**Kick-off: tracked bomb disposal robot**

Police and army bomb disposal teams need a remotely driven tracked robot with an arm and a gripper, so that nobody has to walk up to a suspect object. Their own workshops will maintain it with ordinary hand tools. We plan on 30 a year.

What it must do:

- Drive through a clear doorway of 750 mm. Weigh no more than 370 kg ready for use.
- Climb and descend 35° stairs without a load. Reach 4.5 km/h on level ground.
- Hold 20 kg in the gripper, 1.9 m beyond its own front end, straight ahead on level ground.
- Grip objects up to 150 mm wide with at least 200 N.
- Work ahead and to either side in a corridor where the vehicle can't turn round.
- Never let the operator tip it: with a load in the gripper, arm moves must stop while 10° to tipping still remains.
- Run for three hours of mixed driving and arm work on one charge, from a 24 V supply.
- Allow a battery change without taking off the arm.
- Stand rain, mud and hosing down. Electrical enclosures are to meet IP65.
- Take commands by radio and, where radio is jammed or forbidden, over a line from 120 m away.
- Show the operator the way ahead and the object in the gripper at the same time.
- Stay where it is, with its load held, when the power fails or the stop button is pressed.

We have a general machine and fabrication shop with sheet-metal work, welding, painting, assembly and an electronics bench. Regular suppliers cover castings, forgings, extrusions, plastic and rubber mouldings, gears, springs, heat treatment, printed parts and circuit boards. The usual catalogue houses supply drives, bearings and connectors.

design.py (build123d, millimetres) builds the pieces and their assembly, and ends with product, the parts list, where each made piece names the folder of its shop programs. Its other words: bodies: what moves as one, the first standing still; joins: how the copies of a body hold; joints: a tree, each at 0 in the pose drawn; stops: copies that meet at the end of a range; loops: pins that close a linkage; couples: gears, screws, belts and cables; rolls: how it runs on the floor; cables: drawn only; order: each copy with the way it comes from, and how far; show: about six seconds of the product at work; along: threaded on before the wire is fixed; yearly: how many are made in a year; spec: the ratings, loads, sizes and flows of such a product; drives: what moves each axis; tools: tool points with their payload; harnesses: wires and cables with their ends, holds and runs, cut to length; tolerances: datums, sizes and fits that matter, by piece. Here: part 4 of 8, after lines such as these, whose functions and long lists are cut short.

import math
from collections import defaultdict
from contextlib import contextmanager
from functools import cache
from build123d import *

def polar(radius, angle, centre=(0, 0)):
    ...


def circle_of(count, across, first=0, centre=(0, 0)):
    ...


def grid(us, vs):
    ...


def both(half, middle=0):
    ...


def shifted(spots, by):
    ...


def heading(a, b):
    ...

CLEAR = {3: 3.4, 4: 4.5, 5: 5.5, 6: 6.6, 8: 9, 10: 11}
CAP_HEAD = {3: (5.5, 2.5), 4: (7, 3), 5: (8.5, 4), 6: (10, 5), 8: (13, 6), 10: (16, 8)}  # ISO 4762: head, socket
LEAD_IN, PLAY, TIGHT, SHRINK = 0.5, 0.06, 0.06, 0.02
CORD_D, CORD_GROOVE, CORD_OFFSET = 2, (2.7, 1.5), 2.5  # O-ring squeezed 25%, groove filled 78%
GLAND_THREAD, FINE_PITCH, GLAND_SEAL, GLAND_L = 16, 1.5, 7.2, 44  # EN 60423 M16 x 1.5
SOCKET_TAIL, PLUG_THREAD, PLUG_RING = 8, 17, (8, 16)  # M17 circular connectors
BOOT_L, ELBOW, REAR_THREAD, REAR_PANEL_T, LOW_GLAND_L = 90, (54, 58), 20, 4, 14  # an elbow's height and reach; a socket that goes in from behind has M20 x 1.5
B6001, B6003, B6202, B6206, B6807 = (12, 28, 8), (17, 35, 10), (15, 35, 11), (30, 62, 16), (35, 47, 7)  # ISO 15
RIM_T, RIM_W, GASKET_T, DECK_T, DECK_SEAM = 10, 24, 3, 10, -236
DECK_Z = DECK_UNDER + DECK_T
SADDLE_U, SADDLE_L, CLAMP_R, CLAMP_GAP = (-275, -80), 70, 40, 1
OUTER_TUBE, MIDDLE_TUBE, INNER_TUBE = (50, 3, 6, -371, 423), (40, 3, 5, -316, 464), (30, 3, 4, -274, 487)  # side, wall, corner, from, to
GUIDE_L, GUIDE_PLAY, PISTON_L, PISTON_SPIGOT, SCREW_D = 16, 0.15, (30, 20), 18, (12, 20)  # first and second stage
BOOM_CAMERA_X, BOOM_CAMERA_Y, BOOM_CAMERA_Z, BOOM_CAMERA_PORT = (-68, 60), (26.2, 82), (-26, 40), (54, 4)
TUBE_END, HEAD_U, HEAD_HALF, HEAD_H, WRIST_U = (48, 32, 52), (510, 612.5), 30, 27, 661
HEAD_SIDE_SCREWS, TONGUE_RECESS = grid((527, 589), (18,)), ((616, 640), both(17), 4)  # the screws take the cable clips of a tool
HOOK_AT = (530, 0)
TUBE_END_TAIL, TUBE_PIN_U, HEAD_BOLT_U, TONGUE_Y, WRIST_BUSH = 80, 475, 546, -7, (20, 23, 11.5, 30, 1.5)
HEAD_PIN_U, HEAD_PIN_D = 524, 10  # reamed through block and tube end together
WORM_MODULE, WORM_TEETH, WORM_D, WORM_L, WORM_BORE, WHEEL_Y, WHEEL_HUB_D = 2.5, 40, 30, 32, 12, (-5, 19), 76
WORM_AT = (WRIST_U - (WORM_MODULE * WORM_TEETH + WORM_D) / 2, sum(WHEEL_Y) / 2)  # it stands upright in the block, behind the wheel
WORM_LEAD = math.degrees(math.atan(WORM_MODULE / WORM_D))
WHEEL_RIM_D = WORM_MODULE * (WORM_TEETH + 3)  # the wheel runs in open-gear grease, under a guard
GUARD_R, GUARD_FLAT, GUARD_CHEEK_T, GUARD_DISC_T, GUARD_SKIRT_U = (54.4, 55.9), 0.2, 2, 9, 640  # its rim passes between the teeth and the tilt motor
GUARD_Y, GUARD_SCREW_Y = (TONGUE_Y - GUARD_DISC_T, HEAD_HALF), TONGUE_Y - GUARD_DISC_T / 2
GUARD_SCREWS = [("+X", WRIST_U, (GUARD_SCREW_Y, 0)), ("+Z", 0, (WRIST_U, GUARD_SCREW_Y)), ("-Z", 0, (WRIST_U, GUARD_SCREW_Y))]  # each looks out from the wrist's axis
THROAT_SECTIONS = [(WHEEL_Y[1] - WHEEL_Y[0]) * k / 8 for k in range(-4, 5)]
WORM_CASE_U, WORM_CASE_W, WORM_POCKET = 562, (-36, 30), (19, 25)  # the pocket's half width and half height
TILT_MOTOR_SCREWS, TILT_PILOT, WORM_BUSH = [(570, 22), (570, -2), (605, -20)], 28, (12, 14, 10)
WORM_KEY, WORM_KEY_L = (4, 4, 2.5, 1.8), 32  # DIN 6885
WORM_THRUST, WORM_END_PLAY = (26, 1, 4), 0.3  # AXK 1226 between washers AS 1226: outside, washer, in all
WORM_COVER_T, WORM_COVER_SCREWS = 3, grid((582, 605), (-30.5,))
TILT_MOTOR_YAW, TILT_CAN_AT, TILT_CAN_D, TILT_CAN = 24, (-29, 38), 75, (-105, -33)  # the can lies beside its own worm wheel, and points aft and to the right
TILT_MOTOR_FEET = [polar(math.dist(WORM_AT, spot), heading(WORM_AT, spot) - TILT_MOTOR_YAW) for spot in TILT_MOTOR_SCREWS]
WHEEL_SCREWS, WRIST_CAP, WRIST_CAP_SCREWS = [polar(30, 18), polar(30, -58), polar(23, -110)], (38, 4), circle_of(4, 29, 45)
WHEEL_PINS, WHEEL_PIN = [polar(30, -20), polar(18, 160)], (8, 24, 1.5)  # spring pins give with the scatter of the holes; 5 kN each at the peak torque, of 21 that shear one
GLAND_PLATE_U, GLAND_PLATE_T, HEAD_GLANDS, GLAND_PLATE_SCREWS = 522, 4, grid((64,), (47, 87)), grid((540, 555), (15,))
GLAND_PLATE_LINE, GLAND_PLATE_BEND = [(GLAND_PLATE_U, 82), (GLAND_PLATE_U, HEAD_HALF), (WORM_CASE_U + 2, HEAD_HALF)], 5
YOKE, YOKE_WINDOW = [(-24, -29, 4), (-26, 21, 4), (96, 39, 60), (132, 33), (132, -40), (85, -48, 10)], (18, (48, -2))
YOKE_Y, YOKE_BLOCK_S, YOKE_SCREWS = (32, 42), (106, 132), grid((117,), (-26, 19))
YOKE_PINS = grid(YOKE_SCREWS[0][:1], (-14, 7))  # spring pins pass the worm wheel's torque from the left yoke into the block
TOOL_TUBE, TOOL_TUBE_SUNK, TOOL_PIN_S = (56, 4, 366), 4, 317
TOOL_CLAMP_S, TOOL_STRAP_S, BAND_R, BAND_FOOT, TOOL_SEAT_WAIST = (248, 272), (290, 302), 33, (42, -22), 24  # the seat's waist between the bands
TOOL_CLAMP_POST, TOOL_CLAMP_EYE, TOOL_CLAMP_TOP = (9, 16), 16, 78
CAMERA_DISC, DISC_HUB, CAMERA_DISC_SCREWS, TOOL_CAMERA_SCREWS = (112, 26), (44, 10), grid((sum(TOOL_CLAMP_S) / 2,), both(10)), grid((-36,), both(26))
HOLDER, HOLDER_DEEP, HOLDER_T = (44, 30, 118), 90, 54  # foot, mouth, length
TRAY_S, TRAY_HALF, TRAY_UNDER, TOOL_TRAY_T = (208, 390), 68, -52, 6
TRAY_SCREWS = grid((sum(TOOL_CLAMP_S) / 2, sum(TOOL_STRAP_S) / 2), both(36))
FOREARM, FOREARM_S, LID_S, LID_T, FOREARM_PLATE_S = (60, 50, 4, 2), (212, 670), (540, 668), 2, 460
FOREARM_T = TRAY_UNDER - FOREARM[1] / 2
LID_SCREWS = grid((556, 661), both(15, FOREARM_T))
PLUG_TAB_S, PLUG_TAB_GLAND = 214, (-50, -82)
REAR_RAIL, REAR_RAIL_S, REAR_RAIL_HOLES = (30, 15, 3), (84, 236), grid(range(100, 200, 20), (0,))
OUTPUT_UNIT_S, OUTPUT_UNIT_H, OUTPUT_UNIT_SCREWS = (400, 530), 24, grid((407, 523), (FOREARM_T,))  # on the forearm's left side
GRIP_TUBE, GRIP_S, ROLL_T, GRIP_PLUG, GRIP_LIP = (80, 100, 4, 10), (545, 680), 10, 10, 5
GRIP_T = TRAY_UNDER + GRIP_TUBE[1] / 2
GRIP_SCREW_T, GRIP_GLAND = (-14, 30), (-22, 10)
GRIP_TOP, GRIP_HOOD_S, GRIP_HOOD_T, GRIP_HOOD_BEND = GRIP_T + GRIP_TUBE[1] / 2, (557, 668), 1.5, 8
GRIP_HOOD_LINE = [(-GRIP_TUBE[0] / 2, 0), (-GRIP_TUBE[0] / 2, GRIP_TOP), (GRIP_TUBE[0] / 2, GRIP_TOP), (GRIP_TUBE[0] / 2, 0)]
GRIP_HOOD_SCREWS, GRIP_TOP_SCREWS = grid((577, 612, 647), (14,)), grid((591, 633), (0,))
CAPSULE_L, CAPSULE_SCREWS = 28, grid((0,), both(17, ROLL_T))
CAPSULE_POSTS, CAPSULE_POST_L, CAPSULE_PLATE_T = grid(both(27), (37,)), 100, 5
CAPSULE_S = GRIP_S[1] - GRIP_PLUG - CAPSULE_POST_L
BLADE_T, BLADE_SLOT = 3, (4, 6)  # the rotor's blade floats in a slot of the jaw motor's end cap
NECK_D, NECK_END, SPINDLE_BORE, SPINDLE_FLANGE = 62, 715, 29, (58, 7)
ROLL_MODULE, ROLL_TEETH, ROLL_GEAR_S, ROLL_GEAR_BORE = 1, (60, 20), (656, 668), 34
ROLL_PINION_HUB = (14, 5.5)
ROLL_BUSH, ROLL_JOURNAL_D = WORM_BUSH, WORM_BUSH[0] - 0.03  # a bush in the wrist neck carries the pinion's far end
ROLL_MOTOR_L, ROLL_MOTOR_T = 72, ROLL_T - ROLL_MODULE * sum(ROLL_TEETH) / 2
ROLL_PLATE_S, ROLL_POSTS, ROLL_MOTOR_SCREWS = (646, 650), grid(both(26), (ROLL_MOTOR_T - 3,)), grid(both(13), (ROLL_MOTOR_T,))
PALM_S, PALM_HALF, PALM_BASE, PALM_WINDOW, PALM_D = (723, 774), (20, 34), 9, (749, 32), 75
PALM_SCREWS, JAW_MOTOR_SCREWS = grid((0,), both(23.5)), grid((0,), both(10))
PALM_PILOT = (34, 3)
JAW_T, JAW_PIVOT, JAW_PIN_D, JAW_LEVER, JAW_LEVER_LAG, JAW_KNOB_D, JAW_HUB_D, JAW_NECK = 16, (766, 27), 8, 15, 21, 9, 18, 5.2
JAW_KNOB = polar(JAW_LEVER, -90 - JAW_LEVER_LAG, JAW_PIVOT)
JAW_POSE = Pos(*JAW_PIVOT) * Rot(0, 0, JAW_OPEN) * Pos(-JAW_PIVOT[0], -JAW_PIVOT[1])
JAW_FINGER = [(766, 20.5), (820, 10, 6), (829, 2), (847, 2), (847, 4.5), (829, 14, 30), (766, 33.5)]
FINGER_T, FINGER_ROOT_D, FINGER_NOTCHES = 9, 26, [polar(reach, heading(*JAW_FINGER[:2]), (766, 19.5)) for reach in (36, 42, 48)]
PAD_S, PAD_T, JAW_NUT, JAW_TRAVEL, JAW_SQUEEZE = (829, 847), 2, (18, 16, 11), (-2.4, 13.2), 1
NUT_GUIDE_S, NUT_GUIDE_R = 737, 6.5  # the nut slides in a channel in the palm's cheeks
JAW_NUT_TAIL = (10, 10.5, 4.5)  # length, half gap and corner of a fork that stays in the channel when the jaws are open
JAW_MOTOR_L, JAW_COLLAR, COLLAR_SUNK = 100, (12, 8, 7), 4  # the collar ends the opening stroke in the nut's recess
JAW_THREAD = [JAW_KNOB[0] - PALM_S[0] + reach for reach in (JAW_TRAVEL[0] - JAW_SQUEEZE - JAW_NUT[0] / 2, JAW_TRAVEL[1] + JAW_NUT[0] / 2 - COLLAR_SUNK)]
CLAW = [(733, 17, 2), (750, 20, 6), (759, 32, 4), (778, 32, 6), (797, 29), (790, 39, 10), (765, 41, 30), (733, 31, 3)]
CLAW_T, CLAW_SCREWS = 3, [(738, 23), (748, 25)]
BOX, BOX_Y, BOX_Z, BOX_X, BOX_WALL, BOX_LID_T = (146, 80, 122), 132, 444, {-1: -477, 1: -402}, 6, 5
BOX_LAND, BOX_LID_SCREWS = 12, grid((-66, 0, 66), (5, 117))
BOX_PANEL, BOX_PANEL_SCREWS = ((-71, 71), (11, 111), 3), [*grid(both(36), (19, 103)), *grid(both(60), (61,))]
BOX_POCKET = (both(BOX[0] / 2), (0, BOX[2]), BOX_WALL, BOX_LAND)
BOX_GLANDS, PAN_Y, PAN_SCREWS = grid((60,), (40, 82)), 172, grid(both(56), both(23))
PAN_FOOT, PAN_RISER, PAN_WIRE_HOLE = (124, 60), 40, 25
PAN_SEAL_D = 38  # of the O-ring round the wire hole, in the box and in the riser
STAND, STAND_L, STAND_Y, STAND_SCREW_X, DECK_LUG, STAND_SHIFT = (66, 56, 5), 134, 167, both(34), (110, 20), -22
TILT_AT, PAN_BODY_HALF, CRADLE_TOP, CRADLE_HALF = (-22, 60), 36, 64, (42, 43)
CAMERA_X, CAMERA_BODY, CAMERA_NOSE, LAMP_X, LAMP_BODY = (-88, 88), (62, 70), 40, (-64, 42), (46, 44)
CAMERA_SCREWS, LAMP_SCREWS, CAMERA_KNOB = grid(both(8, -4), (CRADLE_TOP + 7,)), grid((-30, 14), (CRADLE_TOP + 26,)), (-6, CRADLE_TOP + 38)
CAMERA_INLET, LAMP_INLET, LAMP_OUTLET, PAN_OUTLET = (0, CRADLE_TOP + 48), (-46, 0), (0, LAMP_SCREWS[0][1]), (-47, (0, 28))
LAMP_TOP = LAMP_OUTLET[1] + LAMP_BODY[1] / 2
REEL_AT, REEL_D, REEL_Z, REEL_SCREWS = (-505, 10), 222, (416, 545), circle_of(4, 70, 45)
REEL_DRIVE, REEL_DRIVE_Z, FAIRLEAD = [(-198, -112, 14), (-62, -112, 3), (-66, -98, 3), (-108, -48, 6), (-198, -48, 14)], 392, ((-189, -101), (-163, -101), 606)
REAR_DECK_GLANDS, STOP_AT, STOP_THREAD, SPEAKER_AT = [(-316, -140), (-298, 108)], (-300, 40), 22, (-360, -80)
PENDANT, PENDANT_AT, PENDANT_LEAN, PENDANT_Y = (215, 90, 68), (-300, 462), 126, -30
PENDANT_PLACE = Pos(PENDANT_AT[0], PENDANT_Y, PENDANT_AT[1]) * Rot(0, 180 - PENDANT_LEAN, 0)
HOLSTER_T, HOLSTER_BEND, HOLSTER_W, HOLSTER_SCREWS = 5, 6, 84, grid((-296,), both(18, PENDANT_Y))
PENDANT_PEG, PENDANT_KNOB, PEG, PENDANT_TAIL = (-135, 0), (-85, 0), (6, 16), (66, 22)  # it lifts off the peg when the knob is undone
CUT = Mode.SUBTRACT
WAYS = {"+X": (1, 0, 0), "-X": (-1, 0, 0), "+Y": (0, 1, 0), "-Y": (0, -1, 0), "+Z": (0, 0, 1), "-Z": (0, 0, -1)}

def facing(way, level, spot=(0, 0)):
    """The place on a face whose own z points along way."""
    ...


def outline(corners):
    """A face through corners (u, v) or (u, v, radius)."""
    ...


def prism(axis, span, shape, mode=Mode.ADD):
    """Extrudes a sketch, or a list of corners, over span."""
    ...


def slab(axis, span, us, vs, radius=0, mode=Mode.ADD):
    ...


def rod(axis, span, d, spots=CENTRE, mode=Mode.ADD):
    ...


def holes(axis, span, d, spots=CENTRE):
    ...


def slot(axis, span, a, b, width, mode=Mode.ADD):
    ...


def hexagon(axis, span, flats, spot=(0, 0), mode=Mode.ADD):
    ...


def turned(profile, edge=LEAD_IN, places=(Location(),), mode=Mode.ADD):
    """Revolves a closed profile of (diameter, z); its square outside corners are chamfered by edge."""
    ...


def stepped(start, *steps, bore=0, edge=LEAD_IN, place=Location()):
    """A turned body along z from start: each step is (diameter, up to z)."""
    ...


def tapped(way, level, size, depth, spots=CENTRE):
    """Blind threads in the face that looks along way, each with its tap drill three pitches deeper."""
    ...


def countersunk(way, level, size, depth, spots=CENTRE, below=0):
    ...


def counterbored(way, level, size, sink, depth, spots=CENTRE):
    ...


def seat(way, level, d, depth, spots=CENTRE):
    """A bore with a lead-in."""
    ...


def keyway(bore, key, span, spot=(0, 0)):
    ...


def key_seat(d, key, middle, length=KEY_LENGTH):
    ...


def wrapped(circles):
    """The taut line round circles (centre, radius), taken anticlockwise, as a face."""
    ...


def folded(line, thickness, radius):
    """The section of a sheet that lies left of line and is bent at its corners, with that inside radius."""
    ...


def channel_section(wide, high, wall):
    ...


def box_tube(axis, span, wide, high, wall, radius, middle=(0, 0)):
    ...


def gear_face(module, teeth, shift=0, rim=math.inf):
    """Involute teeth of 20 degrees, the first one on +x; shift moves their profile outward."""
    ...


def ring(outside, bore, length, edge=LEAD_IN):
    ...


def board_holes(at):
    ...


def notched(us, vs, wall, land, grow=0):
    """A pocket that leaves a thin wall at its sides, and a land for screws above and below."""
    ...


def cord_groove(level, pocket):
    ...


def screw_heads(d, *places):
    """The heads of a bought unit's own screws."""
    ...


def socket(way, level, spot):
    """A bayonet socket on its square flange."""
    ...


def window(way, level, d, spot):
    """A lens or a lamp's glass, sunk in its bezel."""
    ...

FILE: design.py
def receptacle(way, level, spot):
    """A unit's own M17 socket."""
    slab(way[1], (level, level + 3 * sum(WAYS[way])), both(12, spot[0]), both(12, spot[1]), 2)
    stepped(0, (21, PLUG_RING[0]), (PLUG_THREAD, PLUG_RING[1]), place=facing(way, level, spot))


def make_boom_camera():
    """Its lid runs on over lens and lamp as a sun hood."""
    with BuildPart() as part:
        (back, front), (right, left), (low, top), middle = BOOM_CAMERA_X, BOOM_CAMERA_Y, BOOM_CAMERA_Z, BOOM_CAMERA_PORT[0]
        prism("Y", BOOM_CAMERA_Y, [(back, -12, 2), (-36, -12), (-36, low, 2), (front + 4, low, 2), (front + 4, top), (back, top)])
        slab("X", (front - 3, front + 4), (right + 3, left - 3), (low, top), mode=CUT)
        slab("Z", (top, top + 1), (back + 1, front - 4), (right + 1, left - 1))
        slab("Z", (top + 1, top + 4), (back - 4, front + 6), BOOM_CAMERA_Y, 2)
        slab("X", (back - 4, back), both(20, middle), (20, top - 2), 3)
        holes("Y", (26, 40.2), 20.1)
        window("+X", front - 3, 32, (middle, 21))
        window("+X", front - 3, 26, (middle, -11))
        receptacle("-X", back, BOOM_CAMERA_PORT)
        screw_heads(5, *(facing("+Z", top + 4, spot) for spot in grid((back + 6, front - 12), both(20, middle))))
    return part.part


# ======== Head
def make_tube_end():
    with BuildPart() as part:
        collar, spigot, length = TUBE_END
        stepped(INNER_TUBE[4] - TUBE_END_TAIL, (INNER_TUBE[0] - 2 * (INNER_TUBE[1] + GUIDE_PLAY), INNER_TUBE[4]), (collar, HEAD_U[0]), (spigot - PLAY, HEAD_U[0] + length))
        holes("X", both(spigot), 8.2, [(0, HEAD_BOLT_U)])
        holes("X", both(spigot), HEAD_PIN_D, [(0, HEAD_PIN_U)])
        with Locations(Pos(0, 0, TUBE_PIN_U) * Rot(0, 0, 45) * Rot(0, 90, 0)):
            Cylinder(4, spigot, mode=CUT)
    return part.part


def make_head_block():
    with BuildPart() as part:
        (back, front), (worm_u, worm_y), (low, top), (wide, high) = HEAD_U, WORM_AT, WORM_CASE_W, WORM_POCKET
        tongue, nose = (-HEAD_HALF, TONGUE_Y), WRIST_U + HEAD_H - 3
        prism("Y", both(HEAD_HALF), [(back, -HEAD_H, 3), (WORM_CASE_U - 9, -HEAD_H, 10), (WORM_CASE_U, low, 3), (front, low, 3), (front, top), (WORM_CASE_U, top), (WORM_CASE_U - 6, HEAD_H, 10), (back, HEAD_H, 3)])
        prism("Y", tongue, [(front - 5, low), (front, low), (front + 9, -HEAD_H, 10), (nose, -HEAD_H, 24), (nose, HEAD_H - 3, 24), (front + 6, HEAD_H - 3, 10), (front, top), (front - 5, top)])
        disc = GUARD_R[0] - 0.1  # it carries the wheel's guard, and shuts off the wheel's right side
        prism("Y", (GUARD_Y[0], TONGUE_Y), wrapped([((WRIST_U, 0), disc), ((front, top - 1), 1), ((front, low + 1), 1)]))
        slab("Y", (worm_y - wide, HEAD_HALF), (worm_u - wide, worm_u + wide + 2), both(high), 4.5, CUT)
        slab("Y", (-HEAD_HALF, TONGUE_RECESS[2] - HEAD_HALF), *TONGUE_RECESS[:2], 4.5, CUT)
        holes("Y", tongue, WRIST_BUSH[1], [(WRIST_U, 0)])
        seat("-X", back, TUBE_END[1], TUBE_END[2] + 1)
        holes("Y", (-HEAD_HALF, 0), 8.2, [(HEAD_BOLT_U, 0)])
        holes("Y", (0, HEAD_HALF), 8, [(HEAD_BOLT_U, 0)])
        holes("Y", both(HEAD_HALF), HEAD_PIN_D, [(HEAD_PIN_U, 0)])
        seat("+Z", top, TILT_PILOT, top - high, [WORM_AT])
        holes("Z", (low, 0), WORM_BUSH[1], [WORM_AT])
        holes("Z", WORM_CASE_W, CLEAR[6], TILT_MOTOR_SCREWS)
        tapped("+Y", HEAD_HALF, 5, 8, GLAND_PLATE_SCREWS)
        tapped("+Y", HEAD_HALF, 4, 8, WORM_COVER_SCREWS)
        tapped("-Y", -HEAD_HALF, 5, 10, HEAD_SIDE_SCREWS)
        tapped("-Z", -HEAD_H, 5, 6.5, [HOOK_AT])
        for way, middle, spot in GUARD_SCREWS:
            tapped(way, middle + sum(WAYS[way]) * disc, 4, 8, [spot])
    return part.part


def make_worm_cover():
    """It shuts the side of the worm's pocket."""
    with BuildPart() as part:
        face = HEAD_HALF + WORM_COVER_T
        slab("Y", (HEAD_HALF, face), (WORM_CASE_U + 8, HEAD_U[1]), (WORM_CASE_W[0] - 2, WORM_CASE_W[1] - 1), 3)
        countersunk("+Y", face, 4, WORM_COVER_T, WORM_COVER_SCREWS)
    return part.part


def make_wheel_guard():
    """A cup round the worm wheel; it slides from the left onto the head block's disc."""
    with BuildPart() as part:
        (inside, outside), (right, left), wrist, far = GUARD_R, GUARD_Y, [(WRIST_U, 0)], both(60)
        rod("Y", GUARD_Y, 2 * outside, wrist)
        holes("Y", (right, left - GUARD_CHEEK_T), 2 * inside, wrist)
        holes("Y", GUARD_Y, WHEEL_HUB_D + 2, wrist)
        slab("X", (WORM_CASE_U, HEAD_U[1] + 2), far, far, mode=CUT)
        slab("X", (WORM_CASE_U, GUARD_SKIRT_U), (far[0], TONGUE_Y + 0.1), far, mode=CUT)
        for way, middle, spot in GUARD_SCREWS:
            counterbored(way, middle + sum(WAYS[way]) * outside, 4, GUARD_FLAT, 3, [spot])
    return part.part


def make_line_hook():
    with BuildPart() as part:
        with BuildLine(Plane.XZ) as wire:
            FilletPolyline((0, -5), (0, 14), (-42, 14), (-42, 6), radius=4)
        sweep(Plane.XY.offset(-5) * Face(Wire.make_circle(2.5)), wire.line)
    return part.part


def make_tilt_motor():
    """Its foot lies on z = 0, its output points down, and its can lies along x."""
    with BuildPart() as part:
        (back, front), level = TILT_CAN, TILT_CAN_AT[1]
        turned([(0, back - 9), (14, back - 9), (14, back - 6), (22, back - 6), (22, back), (TILT_CAN_D - 7, back), (TILT_CAN_D, back + 4), (TILT_CAN_D, front - 1), (TILT_CAN_D - 4, front - 1),
                (TILT_CAN_D - 4, front), (TILT_CAN_D, front), (TILT_CAN_D, front + 6), (38, front + 10), (32, 26), (0, 26)], places=[facing("+X", 0, TILT_CAN_AT)])
        screw_heads(7, *(facing("-X", back, spot) for spot in circle_of(2, 58, 95, TILT_CAN_AT)))
        stepped(level - 13, (26, level + 21), edge=2, place=Pos(32, TILT_CAN_AT[0]))
        stepped(WORM_POCKET[1] - WORM_CASE_W[1], (TILT_PILOT - PLAY, 0), (36, level - 20), (66, level + 18), (70, level + 21))
        rod("Z", (0, level - 10), 13, TILT_MOTOR_FEET)
        holes("Z", (0, 16), 6, TILT_MOTOR_FEET)
        holes("Z", (-WORM_CASE_W[1], 25), WORM_BORE + 0.05)
    return part.part


def make_tilt_shaft():
    with BuildPart() as part:
        stepped(WORM_CASE_W[0], (WORM_BORE - 0.03, WORM_CASE_W[1] + 25))
        key_seat(WORM_BORE, WORM_KEY, 0, WORM_KEY_L)
    return part.part

def worm_gap(radius):
    """Half the width of the worm's groove."""
    return math.pi * WORM_MODULE / 4 + 0.2 + (radius - WORM_D / 2) * math.tan(math.radians(20))


def make_worm():
    """One right-hand start; it is keyed to the motor's shaft."""
    with BuildPart() as part:
        lead, tip, root = math.pi * WORM_MODULE, WORM_D / 2 + WORM_MODULE, WORM_D / 2 - 1.25 * WORM_MODULE
        ends = both(WORM_POCKET[1] - WORM_THRUST[2] - WORM_END_PLAY / 2)
        stepped(ends[0], (22, -WORM_L / 2), (2 * tip, WORM_L / 2), (22, ends[1]), bore=WORM_BORE, edge=0)
        gap = [(r, side * worm_gap(r)) for r, side in ((root, -1), (tip + 1, -1), (tip + 1, 1), (root, 1))]
        turn = Solid.sweep((Plane.XZ * outline(gap)).face(), Edge.make_helix(lead, lead, WORM_D / 2), is_frenet=True)
        for k in range(-3, 3):
            add(Pos(0, 0, k * lead) * turn, mode=CUT)
        keyway(WORM_BORE, WORM_KEY, ends)
    return part.part


def throat(aside):
    """How far the wheel's teeth rise round the worm, so far from their middle."""
    return min(math.hypot(WORM_D / 2, aside) - WORM_D / 2, WORM_MODULE)


def make_worm_wheel():
    """Its throat meets the worm along lines, at 335 MPa under the payload; z is the distance to the left of the boom's middle."""
    with BuildPart() as part:
        twist = math.degrees(math.tan(math.radians(WORM_LEAD)) / (WORM_MODULE * WORM_TEETH / 2))
        loft([Pos(0, 0, WORM_AT[1] + aside) * Rot(0, 0, twist * aside) * gear_face(WORM_MODULE, WORM_TEETH, throat(aside), WHEEL_RIM_D / 2) for aside in THROAT_SECTIONS], ruled=True)
        rod("Z", (WHEEL_Y[1], YOKE_Y[0]), WHEEL_HUB_D)
        holes("Z", (WHEEL_Y[0], YOKE_Y[0]), WRIST_BUSH[0])
        tapped("+Z", YOKE_Y[0], 8, 18, [(s, -t) for s, t in WHEEL_SCREWS])
        holes("Z", (YOKE_Y[1] - WHEEL_PIN[1] - 2, YOKE_Y[0]), WHEEL_PIN[0], [(s, -t) for s, t in WHEEL_PINS])
    return part.part


def make_wrist_pin():
    with BuildPart() as part:
        stepped(-2 * YOKE_Y[1], (WRIST_BUSH[0] - PLAY, 0), WRIST_CAP)
        tapped("+Z", WRIST_CAP[1], 8, 10)  # for a puller
        holes("Z", (0, WRIST_CAP[1]), CLEAR[3], WRIST_CAP_SCREWS)
    return part.part


def make_gland_plate():
    with BuildPart() as part:
        (gland_y, low), (_, high) = HEAD_GLANDS
        prism("Z", (-14, high + 18), folded(GLAND_PLATE_LINE, GLAND_PLATE_T, GLAND_PLATE_BEND))
        slab("Y", (0, gland_y - 14), (GLAND_PLATE_U - 1, HEAD_U[1]), (24, high + 18), mode=CUT)
        holes("X", (GLAND_PLATE_U, GLAND_PLATE_U + GLAND_PLATE_T), GLAND_THREAD, HEAD_GLANDS)
        holes("Y", (HEAD_HALF, HEAD_HALF + GLAND_PLATE_T), CLEAR[5], GLAND_PLATE_SCREWS)
    return part.part


# ======== Forearm and gripper
def yoke_plate(hole, spots):
    with BuildPart() as part:
        span = both((YOKE_Y[1] - YOKE_Y[0]) / 2)
        prism("Y", span, YOKE)
        holes("Y", span, WRIST_BUSH[0])
        holes("Y", span, CLEAR[8], YOKE_SCREWS)
        holes("Y", span, hole, spots)
    return part.part


def make_left_yoke():
    with BuildPart() as part:
        add(yoke_plate(CLEAR[8], WHEEL_SCREWS))
        holes("Y", both(YOKE_Y[1] - YOKE_Y[0]), WHEEL_PIN[0], WHEEL_PINS + YOKE_PINS)
    return part.part


def make_spring_pin():
    with BuildPart() as part:
        d, length, wall = WHEEL_PIN
        stepped(0, (d, length), bore=d - 2 * wall)
        slab("Z", (0, length), (0, d), both(0.3), mode=CUT)
    return part.part


def make_right_yoke():
    with BuildPart() as part:
        add(yoke_plate(3, WRIST_CAP_SCREWS))
        holes("Y", both(YOKE_Y[1] - YOKE_Y[0]), YOKE_WINDOW[0], YOKE_WINDOW[1:])
    return part.part


def make_yoke_block():
    with BuildPart() as part:
        slab("X", YOKE_BLOCK_S, both(YOKE_Y[0]), (YOKE[4][1], YOKE[3][1]))
        holes("X", (YOKE_BLOCK_S[1] - TOOL_TUBE_SUNK, YOKE_BLOCK_S[1]), TOOL_TUBE[0] + 0.3)
        tapped("+Y", YOKE_Y[0], 8, 16, YOKE_SCREWS)
        tapped("-Y", -YOKE_Y[0], 8, 16, YOKE_SCREWS)
        holes("Y", both(YOKE_Y[0]), WHEEL_PIN[0], YOKE_PINS)  # right through, so that the pins can be driven out
    return part.part


def make_tool_tube():
    with BuildPart() as part:
        (d, wall, end), start = TOOL_TUBE, YOKE_BLOCK_S[1] - TOOL_TUBE_SUNK
        stepped(0, (d, end - start), bore=d - 2 * wall, edge=0)
        holes("X", both(d), CLEAR[6], [(0, TOOL_PIN_S - start)])
    return part.part


def tool_band(span, screws):
    """A band round the tool tube; its legs end short of the seat, so that their screws draw the tube into it."""
    half, foot = BAND_FOOT
    prism("X", span, wrapped([((0, 0), BAND_R), ((2 - half, foot + 12), 2), ((2 - half, -BAND_R), 2), ((half - 2, -BAND_R), 2), ((half - 2, foot + 12), 2)]))
    slab("X", span, both(half), (-half, foot), mode=CUT)
    holes("X", span, TOOL_TUBE[0])
    tapped("-Z", foot, 6, 13, screws)


def make_tool_clamp():
    """The wider band, with the post for the holder and the camera."""
    with BuildPart() as part:
        waist, top = TOOL_CLAMP_POST
        half = [(18, 26), (waist, 36, 7), (TOOL_CLAMP_EYE, HOLDER_T - 4, 14), (top, TOOL_CLAMP_TOP)]
        prism("X", TOOL_CLAMP_S, half + [(-y, *rest) for y, *rest in half[::-1]])
        tool_band(TOOL_CLAMP_S, TRAY_SCREWS[:2])
        holes("X", TOOL_CLAMP_S, CLEAR[8], [(0, HOLDER_T)])
        tapped("+Z", TOOL_CLAMP_TOP, 5, 12, CAMERA_DISC_SCREWS)
    return part.part


def make_tool_strap():
    with BuildPart() as part:
        tool_band(TOOL_STRAP_S, TRAY_SCREWS[2:])
    return part.part


def make_tool_seat():
    """It closes both bands."""
    with BuildPart() as part:
        span, (half, foot) = (TOOL_CLAMP_S[0], TOOL_STRAP_S[1]), BAND_FOOT
        high = (TRAY_UNDER + TOOL_TRAY_T, foot - CLAMP_GAP)
        slab("X", span, both(half), high)
        holes("X", span, TOOL_TUBE[0])
        for side in SIDES:
            slab("Z", high, (TOOL_CLAMP_S[1], TOOL_STRAP_S[0]), sorted((side * TOOL_SEAT_WAIST, side * 2 * half)), mode=CUT)
        holes("Z", high, CLEAR[6], TRAY_SCREWS)
    return part.part


def make_tool_holder():
    """An empty socket for a second tool."""
    with BuildPart() as part:
        foot, mouth, length = HOLDER
        turned([(8, 0), (foot, 0), (foot, 20), (mouth, length), (8, length)], 1)
        seat("+Z", length, mouth - 8, HOLDER_DEEP)
    return part.part


def make_camera_disc():
    with BuildPart() as part:
        middle = (-sum(TOOL_CLAMP_S) / 2, 0)
        stepped(0, DISC_HUB, (CAMERA_DISC[0] - 8, DISC_HUB[1] + 5), CAMERA_DISC, edge=1.5)
        counterbored("+Z", CAMERA_DISC[1], 5, 6, CAMERA_DISC[1], shifted(CAMERA_DISC_SCREWS, middle))
        holes("Z", (0, CAMERA_DISC[1]), CLEAR[5], TOOL_CAMERA_SCREWS)
    return part.part


def make_tool_camera():
    with BuildPart() as part:
        prism("Y", both(32), [(-86, 0), (36, 0, 3), (38, 72, 3), (12, 102, 20), (-40, 104, 20), (-88, 72)])
        prism("Y", both(26), [(-134, 14, 3), (-80, 14), (-80, 82), (-130, 82, 3)])
        prism("Y", (-38, -26), [(-124, -8, 2), (-96, -8, 2), (-90, 80, 2), (-118, 80, 2)])
        stepped(38, (10, 44), (20, 52), edge=1, place=facing("-Y", 0, (-107, 40)))
        window("+X", 38, 34, (0, 50))
        window("+X", 37, 24, (0, 17))
        socket("-Y", -32, (-36, 40))
        for side, (_, out, _) in SIDES.items():
            slab("Y", sorted((side * 31.5, side * 32)), (-88, 38), (66, 67), mode=CUT)
            screw_heads(5.5, *(facing(out, side * 32, (x, 72)) for x in (-78, 4, 30)))
        holes("Z", (0, 12), 5, TOOL_CAMERA_SCREWS)
    return part.part


def make_tool_tray():
    with BuildPart() as part:
        span = (TRAY_UNDER, TRAY_UNDER + TOOL_TRAY_T)
        prism("Z", span, [(TRAY_S[0], -TRAY_HALF, 4), (TRAY_S[1] - 50, -TRAY_HALF, 20), (TRAY_S[1], -38, 6), (TRAY_S[1], 38, 6), (TRAY_S[1] - 50, TRAY_HALF, 20), (TRAY_S[0], TRAY_HALF, 4)])
        holes("Z", span, CAP_HEAD[6][0] + 1, TRAY_SCREWS)
    return part.part


def make_gland_tab():
    with BuildPart() as part:
        span, (y, t) = (PLUG_TAB_S, PLUG_TAB_S + REAR_PANEL_T), PLUG_TAB_GLAND
        prism("X", span, [(y - 16, TRAY_UNDER), (y - 16, t - 18, 8), (y + 16, t - 18, 8), (y + 16, TRAY_UNDER)])
        holes("X", span, REAR_THREAD, [PLUG_TAB_GLAND])
    return part.part


def make_forearm():
    with BuildPart() as part:
        wide = FOREARM[0]
        box_tube("X", FOREARM_S, *FOREARM, (0, FOREARM_T))
        holes("Y", (-wide / 2, 0), 4, LID_SCREWS)
        holes("Y", (-wide / 2, 0), 25, grid(both(25, sum(LID_S) / 2), (FOREARM_T,)))
        holes("Y", (0, wide / 2), 4, OUTPUT_UNIT_SCREWS)
    return part.part


def make_forearm_lid():
    with BuildPart() as part:
        span = (-FOREARM[0] / 2 - LID_T, -FOREARM[0] / 2)
        slab("Y", span, LID_S, both(FOREARM[1] / 2 - 3, FOREARM_T), 2)
        holes("Y", span, CLEAR[4], LID_SCREWS)
    return part.part


def make_forearm_end():
    with BuildPart() as part:
        slab("X", (FOREARM_S[1], FOREARM_S[1] + 3), both(FOREARM[0] / 2 - 1), both(FOREARM[1] / 2 - 1, FOREARM_T), 2)
    return part.part


def make_rear_rail():
    """A channel that carries the forearm's line on toward the wrist, and guards the plug; its back lies on z = 0."""
    with BuildPart() as part:
        prism("X", REAR_RAIL_S, channel_section(*REAR_RAIL))
        holes("Z", (0, REAR_RAIL[2]), CLEAR[6], REAR_RAIL_HOLES)
    return part.part


def make_output_unit():
    with BuildPart() as part:
        wall, face = FOREARM[0] / 2, FOREARM[0] / 2 + OUTPUT_UNIT_H
        slab("Y", (wall, face), OUTPUT_UNIT_S, both(21, FOREARM_T), 4)
        counterbored("+Y", face, 4, OUTPUT_UNIT_H - 8, OUTPUT_UNIT_H, OUTPUT_UNIT_SCREWS)
        rod("Y", (face, face + 7), 9, grid([sum(OUTPUT_UNIT_S) / 2 + 14 * k for k in range(-3, 4)], (FOREARM_T,)))
    return part.part


def grip_screws():
    return grid((GRIP_S[0] + GRIP_PLUG / 2, GRIP_S[1] - GRIP_PLUG / 2), GRIP_SCREW_T)


def make_grip_housing():
    with BuildPart() as part:
        box_tube("X", GRIP_S, *GRIP_TUBE, (0, GRIP_T))
        holes("Y", both(GRIP_TUBE[0]), CLEAR[4], grip_screws())
        holes("Y", both(GRIP_TUBE[0]), 5, GRIP_HOOD_SCREWS)
        holes("Z", (GRIP_T, GRIP_TOP), 4, GRIP_TOP_SCREWS)
    return part.part


def make_grip_hood():
    """It takes the knocks on the gripper's housing."""
    with BuildPart() as part:
        prism("X", GRIP_HOOD_S, folded(GRIP_HOOD_LINE, GRIP_HOOD_T, GRIP_HOOD_BEND))
        holes("Y", both(GRIP_TUBE[0]), CLEAR[5], GRIP_HOOD_SCREWS)
        holes("Z", (GRIP_TOP, GRIP_TOP + GRIP_HOOD_T), CLEAR[4], GRIP_TOP_SCREWS)
    return part.part


def grip_end(end, way):
    """A lid that plugs into one end of the housing."""
    wide, high, wall, corner = GRIP_TUBE
    half = wide / 2 - wall - GUIDE_PLAY
    slab("X", (end, end + way * GRIP_LIP), both(wide / 2), both(high / 2 - 0.2, GRIP_T), corner)
    slab("X", (end - way * GRIP_PLUG, end), both(half), both(high / 2 - wall - 0.2, GRIP_T), corner - wall + 1)
    tapped("+Y", half, 4, 8, grid((end - way * GRIP_PLUG / 2,), GRIP_SCREW_T))
    tapped("-Y", -half, 4, 8, grid((end - way * GRIP_PLUG / 2,), GRIP_SCREW_T))


def make_grip_back():
    with BuildPart() as part:
        span = (GRIP_S[0] - GRIP_LIP, GRIP_S[0] + GRIP_PLUG)
        grip_end(GRIP_S[0], -1)
        holes("X", span, GLAND_THREAD, [GRIP_GLAND])
    return part.part


def make_wrist_neck():
    with BuildPart() as part:
        axis, back = [(0, ROLL_T)], GRIP_S[1] - GRIP_PLUG
        grip_end(GRIP_S[1], 1)
        rod("X", (GRIP_S[1], NECK_END), NECK_D, axis)
        holes("X", (back, NECK_END), B6807[1] - 3, axis)
        seat("-X", back, B6807[1] - SHRINK, B6807[2], axis)
        seat("+X", NECK_END, B6807[1] - SHRINK, B6807[2], axis)
        seat("-X", back, ROLL_BUSH[1], ROLL_BUSH[2], [(0, ROLL_MOTOR_T)])
        tapped("-X", back, 5, 10, ROLL_POSTS)
        tapped("-X", back, 4, 9, CAPSULE_POSTS)
    return part.part


def make_roll_plate():
    with BuildPart() as part:
        slab("X", ROLL_PLATE_S, both(34), (ROLL_MOTOR_T - 14, ROLL_MOTOR_T + 16), 6)
        holes("X", ROLL_PLATE_S, 16.2, [(0, ROLL_MOTOR_T)])
        holes("X", ROLL_PLATE_S, CLEAR[3], ROLL_MOTOR_SCREWS)
        holes("X", ROLL_PLATE_S, CLEAR[5], ROLL_POSTS)
    return part.part


def gearmotor(d, length, shaft, screws):
    """Its face lies on z = 0, with a pilot round the shaft."""
    with BuildPart() as part:
        stepped(-length, (d - 2, -length / 2), (d, 0), (d / 2, 2))
        holes("Z", (-6, 0), 3, screws)
        holes("Z", (-12, 2), shaft + 0.1)
    return part.part


def make_roll_motor():
    return gearmotor(32, ROLL_MOTOR_L, 8, shifted(ROLL_MOTOR_SCREWS, (0, -ROLL_MOTOR_T)))


def make_jaw_motor():
    with BuildPart() as part:
        add(gearmotor(28, JAW_MOTOR_L, 8, JAW_MOTOR_SCREWS))
        slab("Z", (-JAW_MOTOR_L, BLADE_SLOT[1] - JAW_MOTOR_L), both(BLADE_SLOT[0] / 2), both(14), mode=CUT)
    return part.part


def make_jaw_screw():
    with BuildPart() as part:
        stepped(-12, (8, JAW_THREAD[0] - 4), (12, JAW_THREAD[0]), (8, JAW_THREAD[1] + JAW_COLLAR[2]))
        holes("Y", both(4), 3, [(0, JAW_THREAD[1] + JAW_COLLAR[2] / 2)])
    return part.part


def make_capsule_rotor():
    """It runs in its stator alone, and is only dragged round by its blade."""
    with BuildPart() as part:
        motor = PALM_S[0] - JAW_MOTOR_L - CAPSULE_S
        stepped(8, (13, CAPSULE_L - 4), (10, motor - 1))
        slab("Z", (motor - 1, motor + BLADE_SLOT[1] - 1), both(BLADE_T / 2), both(4))
    return part.part


def make_capsule_plate():
    with BuildPart() as part:
        span, (y, t) = (CAPSULE_S - CAPSULE_PLATE_T, CAPSULE_S), CAPSULE_POSTS[1]
        half = [(8, CAPSULE_SCREWS[0][1] - 6, 3), (8, t - 8, 6), (y + 6, t - 8, 3), (y + 6, t + 6, 5)]
        prism("X", span, half + [(-u, *rest) for u, *rest in half[::-1]])
        holes("X", span, CLEAR[4], CAPSULE_POSTS)
        holes("X", span, 3, CAPSULE_SCREWS)
    return part.part


def make_long_standoff():
    with BuildPart() as part:
        hexagon("Z", (0, CAPSULE_POST_L), 7)
        rod("Z", (-8, 0), 4)
        holes("Z", (CAPSULE_POST_L - 10, CAPSULE_POST_L), 4)
    return part.part


def make_roll_pinion():
    """Its hub is cross-pinned to the motor's shaft; its far end is a journal."""
    with BuildPart() as part:
        (hub_d, hub_l), wide = ROLL_PINION_HUB, ROLL_GEAR_S[1] - ROLL_GEAR_S[0]
        end = GRIP_S[1] - GRIP_PLUG + ROLL_BUSH[2] - 1 - ROLL_GEAR_S[0]
        prism("Z", (0, wide), gear_face(ROLL_MODULE, ROLL_TEETH[1]))
        rod("Z", (-hub_l, 0), hub_d)
        stepped(0, (ROLL_JOURNAL_D, end))
        seat("-Z", -hub_l, 8, hub_l + end)
        holes("Y", both(hub_d / 2), 3, [(0, -hub_l / 2)])
    return part.part


def make_roll_shaft():
    """z = 0 lies where its pinion's teeth start."""
    with BuildPart() as part:
        stepped(ROLL_PLATE_S[0] - 12 - ROLL_GEAR_S[0], (8 - 0.02, ROLL_GEAR_S[1] - ROLL_GEAR_S[0]))
        holes("Y", both(4), 3, [(0, -ROLL_PINION_HUB[1] / 2)])
    return part.part


def make_roll_gear():
    with BuildPart() as part:
        hub = GRIP_S[1] - GRIP_PLUG - ROLL_GEAR_S[0]
        prism("Z", (0, ROLL_GEAR_S[1] - ROLL_GEAR_S[0]), gear_face(ROLL_MODULE, ROLL_TEETH[0]))
        rod("Z", (0, hub), B6807[0] + 3.6)
        seat("+Z", hub, ROLL_GEAR_BORE, hub)
    return part.part


def make_spindle():
    with BuildPart() as part:
        flange, back = SPINDLE_FLANGE, GRIP_S[1] - GRIP_PLUG
        stepped(ROLL_GEAR_S[0], (ROLL_GEAR_BORE + TIGHT, back), (B6807[0], NECK_END), (B6807[0] + 3.6, PALM_S[0] - flange[1]), (flange[0], PALM_S[0]), bore=SPINDLE_BORE)
        holes("Z", (NECK_END + 1, PALM_S[0]), 5, PALM_SCREWS)
        seat("+Z", PALM_S[0], PALM_PILOT[0], PALM_PILOT[1] + 0.5)
    return part.part


def make_capsule_stator():
    with BuildPart() as part:
        stepped(0, (22, CAPSULE_L))
        ears = shifted(CAPSULE_SCREWS, (0, -ROLL_T))
        slot("Z", (0, 3), *ears, 10)
        holes("Z", (0, 3), CLEAR[3], ears)
        holes("Z", (8, CAPSULE_L), 10.1)
        holes("Z", (8, CAPSULE_L - 3.9), 13.1)
    return part.part


def make_palm():
    """Heights are from the roll axis."""
    with BuildPart() as part:
        (start, end), (half_y, half_t) = PALM_S, PALM_HALF
        half = [(start, SPINDLE_FLANGE[0] / 2), (JAW_PIVOT[0] - 8, half_t, 20), (end, half_t, 6.5)]
        prism("Y", both(half_y), half + [(s, -t, *rest) for s, t, *rest in half[::-1]])
        rod("X", PALM_S, PALM_D, mode=Mode.INTERSECT)
        slab("Z", both(half_t), (start + PALM_BASE, end), both(JAW_T / 2 + 0.1), mode=CUT)
        slab("X", (NUT_GUIDE_S, end), both(JAW_NUT[2] + NUT_GUIDE_R), both(JAW_NUT[1] + PLAY), NUT_GUIDE_R, CUT)
        holes("Y", both(half_y), PALM_WINDOW[1], [(PALM_WINDOW[0], 0)])
        holes("Y", both(half_y), JAW_PIN_D, grid(JAW_PIVOT[:1], both(JAW_PIVOT[1])))
        stepped(0, (PALM_PILOT[0] - PLAY, PALM_PILOT[1]), bore=SPINDLE_BORE, edge=0, place=facing("-X", start))
        holes("X", (start, start + PALM_BASE), 14.1)
        holes("X", (start, start + PALM_BASE), CLEAR[5], PALM_SCREWS)
        holes("X", (start, start + PALM_BASE), CLEAR[3], JAW_MOTOR_SCREWS)
        holes("Y", (-half_y, 0), 4, CLAW_SCREWS)
    return part.part


def make_jaw():
    with BuildPart() as part:
        with BuildSketch(mode=Mode.PRIVATE) as finger:
            add(outline(JAW_FINGER))
            with Locations(*FINGER_NOTCHES):
                Circle(2.2, mode=CUT)
        with BuildSketch(mode=Mode.PRIVATE) as hub:
            add(JAW_POSE * finger.sketch)
            with Locations(JAW_PIVOT):
                Circle(FINGER_ROOT_D / 2, mode=Mode.INTERSECT)
                Circle(JAW_HUB_D / 2)
            with Locations(JAW_KNOB):
                Circle(JAW_KNOB_D / 2)
                Rectangle(JAW_LEVER, JAW_NECK, rotation=heading(JAW_KNOB, JAW_PIVOT), align=(Align.MIN, Align.CENTER))
        prism("Y", both(JAW_T / 2), hub.sketch)
        prism("Y", both(FINGER_T / 2), JAW_POSE * finger.sketch)
        holes("Y", both(JAW_T / 2), JAW_PIN_D + 0.1, [JAW_PIVOT])
    return part.part


def make_jaw_pad():
    """Its origin lies on the jaw's pivot."""
    with BuildPart() as part:
        slab("Z", (-JAW_PIVOT[1], PAD_T - JAW_PIVOT[1]), [s - JAW_PIVOT[0] for s in PAD_S], both(FINGER_T / 2), 2)
    return part.part


def make_jaw_collar():
    with BuildPart() as part:
        add(ring(*JAW_COLLAR, 0.3))
        holes("Y", both(JAW_COLLAR[0]), 3, [(0, JAW_COLLAR[2] / 2)])
    return part.part


def make_claw():
    with BuildPart() as part:
        span = (-PALM_HALF[0] - CLAW_T, -PALM_HALF[0])
        prism("Y", span, CLAW)
        holes("Y", span, CLEAR[4], CLAW_SCREWS)
    return part.part


def make_jaw_nut():
    """Its top and bottom run in the palm, so that a load on one jaw alone doesn't bend the screw."""
    with BuildPart() as part:
        (length, half_t, half_y), (tail, gap, corner) = JAW_NUT, JAW_NUT_TAIL
        slab("Y", both(half_y), (-length / 2 - tail, length / 2), both(half_t), 1)
        slab("Y", both(half_y), (-length / 2 - 2 * tail, -length / 2), both(gap), corner, CUT)
        for side in (-1, 1):
            slot("Y", both(half_y), (0, side * (half_t - 4.5)), (0, side * 2 * half_t), JAW_KNOB_D + 0.1, CUT)
        flanks = part.edges().filter_by(Axis.Y).filter_by_position(Axis.X, *both(JAW_KNOB_D / 2 + 1))
        fillet(flanks.group_by(lambda edge: abs(edge.center().Z))[-1], LEAD_IN)  # leads the prongs back into the palm
        holes("X", both(length / 2), 8)
        holes("X", (length / 2 - COLLAR_SUNK, length / 2), JAW_COLLAR[0] + 1)
    return part.part


# ======== Rear deck
def make_deck_lug():
    with BuildPart() as part:
        half = STAND[0] / 2 - STAND[2]
        slab("Z", (0, DECK_LUG[1]), both(DECK_LUG[0] / 2), both(half), 4)
        tapped("+Y", half, 8, 14, grid(STAND_SCREW_X, (DECK_LUG[1] / 2,)))
        tapped("-Y", -half, 8, 14, grid(STAND_SCREW_X, (DECK_LUG[1] / 2,)))
    return part.part


def make_box_stand():
    """A channel that stands on its legs; its back lies on z = 0."""
    with BuildPart() as part:
        prism("X", both(STAND_L / 2), channel_section(*STAND))
        holes("Y", both(STAND[0]), CLEAR[8], grid(STAND_SCREW_X, (STAND[1] - DECK_LUG[1] / 2,)))
        holes("Z", (0, STAND[2]), CLEAR[6], grid(STAND_SCREW_X, (0,)))
    return part.part


def pan_groove(level, spot=(0, 0)):
    (inside, outside), deep = both(CORD_GROOVE[0], PAN_SEAL_D), CORD_GROOVE[1]
    turned([(inside, 0), (outside, 0), (outside, -deep), (inside, -deep)], 0, [facing("+Z", level, spot)], CUT)


def make_pan_ring():
    """It lies on the floor of its groove, whose face is z = 0."""
    with BuildPart() as part:
        with Locations((0, 0, CORD_D / 2 - CORD_GROOVE[1])):
            Torus(PAN_SEAL_D / 2, CORD_D / 2)
    return part.part


def make_rear_box():
    """Its back lies on y = 0, and it opens toward +y."""
    with BuildPart() as part:
        (length, deep, high), ends = BOX, both(BOX[0] / 2)
        slab("Y", (0, deep), ends, (0, high), 3)
        prism("Y", (BOX_WALL, deep), notched(*BOX_POCKET), CUT)
        cord_groove(deep, BOX_POCKET)
        tapped("+Y", deep, 4, 10, BOX_LID_SCREWS)
        holes("Y", (0, BOX_WALL), 3, board_holes((0, high / 2)))
        holes("X", ends, GLAND_THREAD, BOX_GLANDS)
        holes("Z", (0, BOX_LAND), 6, shifted(grid(STAND_SCREW_X, (0,)), (STAND_SHIFT, STAND_Y - BOX_Y)))
        holes("Z", (high - BOX_LAND, high), 5, shifted(PAN_SCREWS, (0, PAN_Y - BOX_Y)))
        holes("Z", (high - BOX_LAND, high), PAN_WIRE_HOLE, [(0, PAN_Y - BOX_Y)])
        pan_groove(high, (0, PAN_Y - BOX_Y))
    return part.part


def make_box_lid():
    with BuildPart() as part:
        span = (BOX[1], BOX[1] + BOX_LID_T)
        slab("Y", span, both(BOX[0] / 2), (0, BOX[2]), 3)
        holes("Y", span, CLEAR[4], BOX_LID_SCREWS)
        holes("Y", span, 5, BOX_PANEL_SCREWS)
    return part.part


def make_box_panel():
    """It takes the knocks on the lid."""
    with BuildPart() as part:
        span = (0, BOX_PANEL[2])
        slab("Y", span, *BOX_PANEL[:2], 3)
        holes("Y", span, CLEAR[5], BOX_PANEL_SCREWS)
    return part.part


def make_pan_riser():
    with BuildPart() as part:
        slab("Z", (0, PAN_RISER), both(PAN_FOOT[0] / 2), both(PAN_FOOT[1] / 2), 6)
        holes("Z", (0, PAN_RISER), CLEAR[5], PAN_SCREWS)
        holes("Z", (0, PAN_RISER), PAN_WIRE_HOLE)
        pan_groove(PAN_RISER)
    return part.part


def make_pan_foot():
    with BuildPart() as part:
        slab("Z", (0, 5), both(PAN_FOOT[0] / 2), both(PAN_FOOT[1] / 2), 6)
        stepped(5, (60, 10), (30, 30))
        holes("Z", (0, 5), CLEAR[5], PAN_SCREWS)
    return part.part


def make_pan_body():
    """A rounded shell on a round foot; its crown is rounded off above the tilt axis."""
    with BuildPart() as part:
        (x, z), back = TILT_AT, PAN_OUTLET[0]
        prism("Y", both(PAN_BODY_HALF), [(back, 14), (34, 14), (34, z - 2, 30), (x + 22, z + 46, 36), (back, z + 40, 26)])
        fillet([edge for side in part.faces().filter_by(Axis.Y) for edge in side.edges() if edge.center().Z > 15], 14)
        stepped(10, (66, 16), edge=1.5)
        rod("Y", both(CRADLE_HALF[1]), 20, [TILT_AT])
        screw_heads(9, *(facing(out, side * CRADLE_HALF[1], TILT_AT) for side, (_, out, _) in SIDES.items()))
        holes("Z", (10, 30), 30.1)
        socket("-X", *PAN_OUTLET)
    return part.part


def make_tilt_cradle():
    """It tilts about y through the origin."""
    with BuildPart() as part:
        reach, half = CRADLE_HALF
        prism("Y", both(half), [(-17, -22, 19), (17, -22, 19), (reach - 3, 32, 20), (reach, CRADLE_TOP, 2), (-reach, CRADLE_TOP, 2), (3 - reach, 32, 20)])
        chamfer(part.faces().filter_by(Axis.Y).edges(), 1.5)
        slab("X", both(reach), both(PAN_BODY_HALF + 0.2), (-30, CRADLE_TOP - 6), 3, CUT)
        holes("Y", both(half), 20.1)
        slab("Z", (CRADLE_TOP, CRADLE_TOP + 13), both(24), both(20))
        holes("Y", both(20), 4, CAMERA_SCREWS)
    return part.part


def make_drive_camera():
    with BuildPart() as part:
        (back, front), (wide, high), foot = CAMERA_X, CAMERA_BODY, CRADLE_TOP
        neck, top = front - CAMERA_NOSE, foot + high
        prism("Y", both(wide / 2), [(back, foot + 14, 2), (-CRADLE_HALF[0], foot + 14), (-CRADLE_HALF[0], foot), (neck, foot), (neck, top - 4), (back, top - 4)])
        prism("Y", both(wide / 2 - 2), [(neck, foot + 5), (front - 8, foot + 9, 2), (front, foot + 28), (front, top - 5, 2), (neck, top - 5)])
        slab("Z", (top - 4, top - 3), (back + 1, neck - 1), both(wide / 2 - 1))
        slab("Z", (top - 3, top), (back, neck), both(wide / 2), 2)
        slab("Z", (foot, foot + 13), both(24.1), both(20), mode=CUT)
        holes("Y", both(wide / 2), CLEAR[4], CAMERA_SCREWS)
        slab("X", (front - 6, front), both(20), both(20, foot + 39), 5, CUT)
        window("+X", front - 6, 32, (0, foot + 39))
        socket("-X", back, CAMERA_INLET)
        holes("Y", both(wide / 2), 5, [*LAMP_SCREWS, CAMERA_KNOB])
        screw_heads(5, *(facing("+X", front, spot) for spot in grid(both(24.5), (foot + 33, top - 11))), *(facing("+Z", top, spot) for spot in grid((back + 10, neck - 10), both(wide / 2 - 9))))
    return part.part


def make_drive_lamp():
    """The head's lead comes in on top, and goes on to the camera from its back."""
    with BuildPart() as part:
        (back, front), (wide, high), level = LAMP_X, LAMP_BODY, LAMP_OUTLET[1]
        slab("X", LAMP_X, both(wide / 2), both(high / 2, level), 4)
        window("+X", front, 38, LAMP_OUTLET)
        receptacle("+Z", LAMP_TOP, LAMP_INLET)
        receptacle("-X", back, LAMP_OUTLET)
        holes("Y", both(wide / 2), CLEAR[5], LAMP_SCREWS)
    return part.part


def make_fan_knob():
    with BuildPart() as part:
        stepped(-10, (5, 0), (26, 11), (14, 15), edge=1)
        with BuildSketch(mode=Mode.PRIVATE) as fan:
            Circle(31)
            add(outline([(0, -12), (60, 40), (-60, 40)]), mode=Mode.INTERSECT)
            fillet(fan.vertices(), 4)
        prism("Z", (2, 8), fan.sketch)
    return part.part


def make_knob():
    with BuildPart() as part:
        stepped(-10, (5, 0), (44, 7), (24, 15), edge=1.5)
    return part.part

def make_reel_frame():
    """Its motor and level wind stand in a housing behind the drum, under the fibre's fairlead."""
    with BuildPart() as part:
        low, high = REEL_Z
        stepped(DECK_Z, (96, low), (40, high), (48, high + 6))
        slab("Z", (high + 6, high + 12), both(REEL_D / 2), both(REEL_D / 2 - 8), 45)
        prism("Z", (REEL_DRIVE_Z, high + 6), REEL_DRIVE)
        slab("Z", (high + 6, high + 12), (REEL_DRIVE[0][0] - 3, 0), (REEL_DRIVE[0][1] - 3, REEL_DRIVE[4][1] + 3), 16)
        post, eye, level = FAIRLEAD
        rod("Z", (high + 12, level), 18, [post])
        slot("Z", (level - 12, level), post, eye, 26)
        holes("Z", (level - 12, level), 12, [eye])
        holes("Z", (DECK_Z, DECK_Z + 16), 6, REEL_SCREWS)
    return part.part


def make_reel_drum():
    with BuildPart() as part:
        low, high = REEL_Z
        turns = [(REEL_D - 16 - 5 * (k % 2), low + 4 + k * (high - low - 8) / 30) for k in range(31)]
        turned([(40.2, low), (REEL_D, low), (REEL_D, low + 4), *turns, (REEL_D, high - 4), (REEL_D, high), (40.2, high)], 0)
    return part.part


def make_stop_button():
    with BuildPart() as part:
        stepped(-DECK_T - 26, (21, -DECK_T), (STOP_THREAD, 0), (30, 14), (18, 20), (40, 32), edge=2)
    return part.part


def make_speaker():
    with BuildPart() as part:
        with Locations((0, 0, 48)):
            Sphere(30)
        stepped(-DECK_T, (GLAND_THREAD, 0), (24, 24))
        window("+X", 30, 44, (0, 48))
    return part.part


def holster_line():
    """From its foot on the deck, up, and back along the hand controller's underside."""
    foot = grid((HOLSTER_SCREWS[0][0] + 14, PENDANT_AT[0] - 14), (DECK_Z + HOLSTER_T,))
    return [*foot, polar(14 / math.cos(math.radians(180 - PENDANT_LEAN)), PENDANT_LEAN, PENDANT_AT), polar(150, PENDANT_LEAN, PENDANT_AT)]


def make_holster():
    with BuildPart() as part:
        prism("Y", both(HOLSTER_W / 2, PENDANT_Y), folded(holster_line(), HOLSTER_T, HOLSTER_BEND))
        holes("Z", (DECK_Z, DECK_Z + HOLSTER_T), CLEAR[5], HOLSTER_SCREWS)
        with Locations(PENDANT_PLACE):
            for spot, d in ((PENDANT_PEG, PEG[0]), (PENDANT_KNOB, CLEAR[5])):
                with Locations(spot):
                    Cylinder(d / 2, 4 * HOLSTER_T, mode=CUT)
    return part.part


def make_hand_controller():
    """Its underside lies on z = 0, its lower end on x = 0."""
    with BuildPart() as part:
        length, wide, high = PENDANT
        slab("Y", both(wide / 2), (-length, 0), (0, high), 4)
        for x in (8 - length, -14):
            slab("X", (x, x + 6), both(wide / 2 - 4), (high - 14, high + 26), 12)
            slab("X", (x, x + 6), both(wide / 2 - 10), (high, high + 20), 6, CUT)
        for x in (-165, -55):
            stepped(high, (34, high + 6), (8, high + 14), (16, high + 24), edge=2, place=Pos(x, 0))
        rod("Z", (high, high + 14), 6, grid((-125, -95), (-26, 0, 26)))
        rod("Y", (-wide / 2 - 3, 0), 14, circle_of(4, 34, 0, (-150, high / 2)))
        stepped(length, (22, length + 20), (26, length + 52), (14, length + PENDANT_TAIL[0]), edge=1, place=facing("-X", 0, (0, PENDANT_TAIL[1])))
        for side, (_, out, _) in SIDES.items():
            screw_heads(5, *(facing(out, side * wide / 2, spot) for spot in grid((-200, -108, -15), (10, high - 10))))
        holes("Z", (0, 12), 5, [PENDANT_KNOB])
        holes("Z", (0, 12), PEG[0] + 0.2, [PENDANT_PEG])
    return part.part
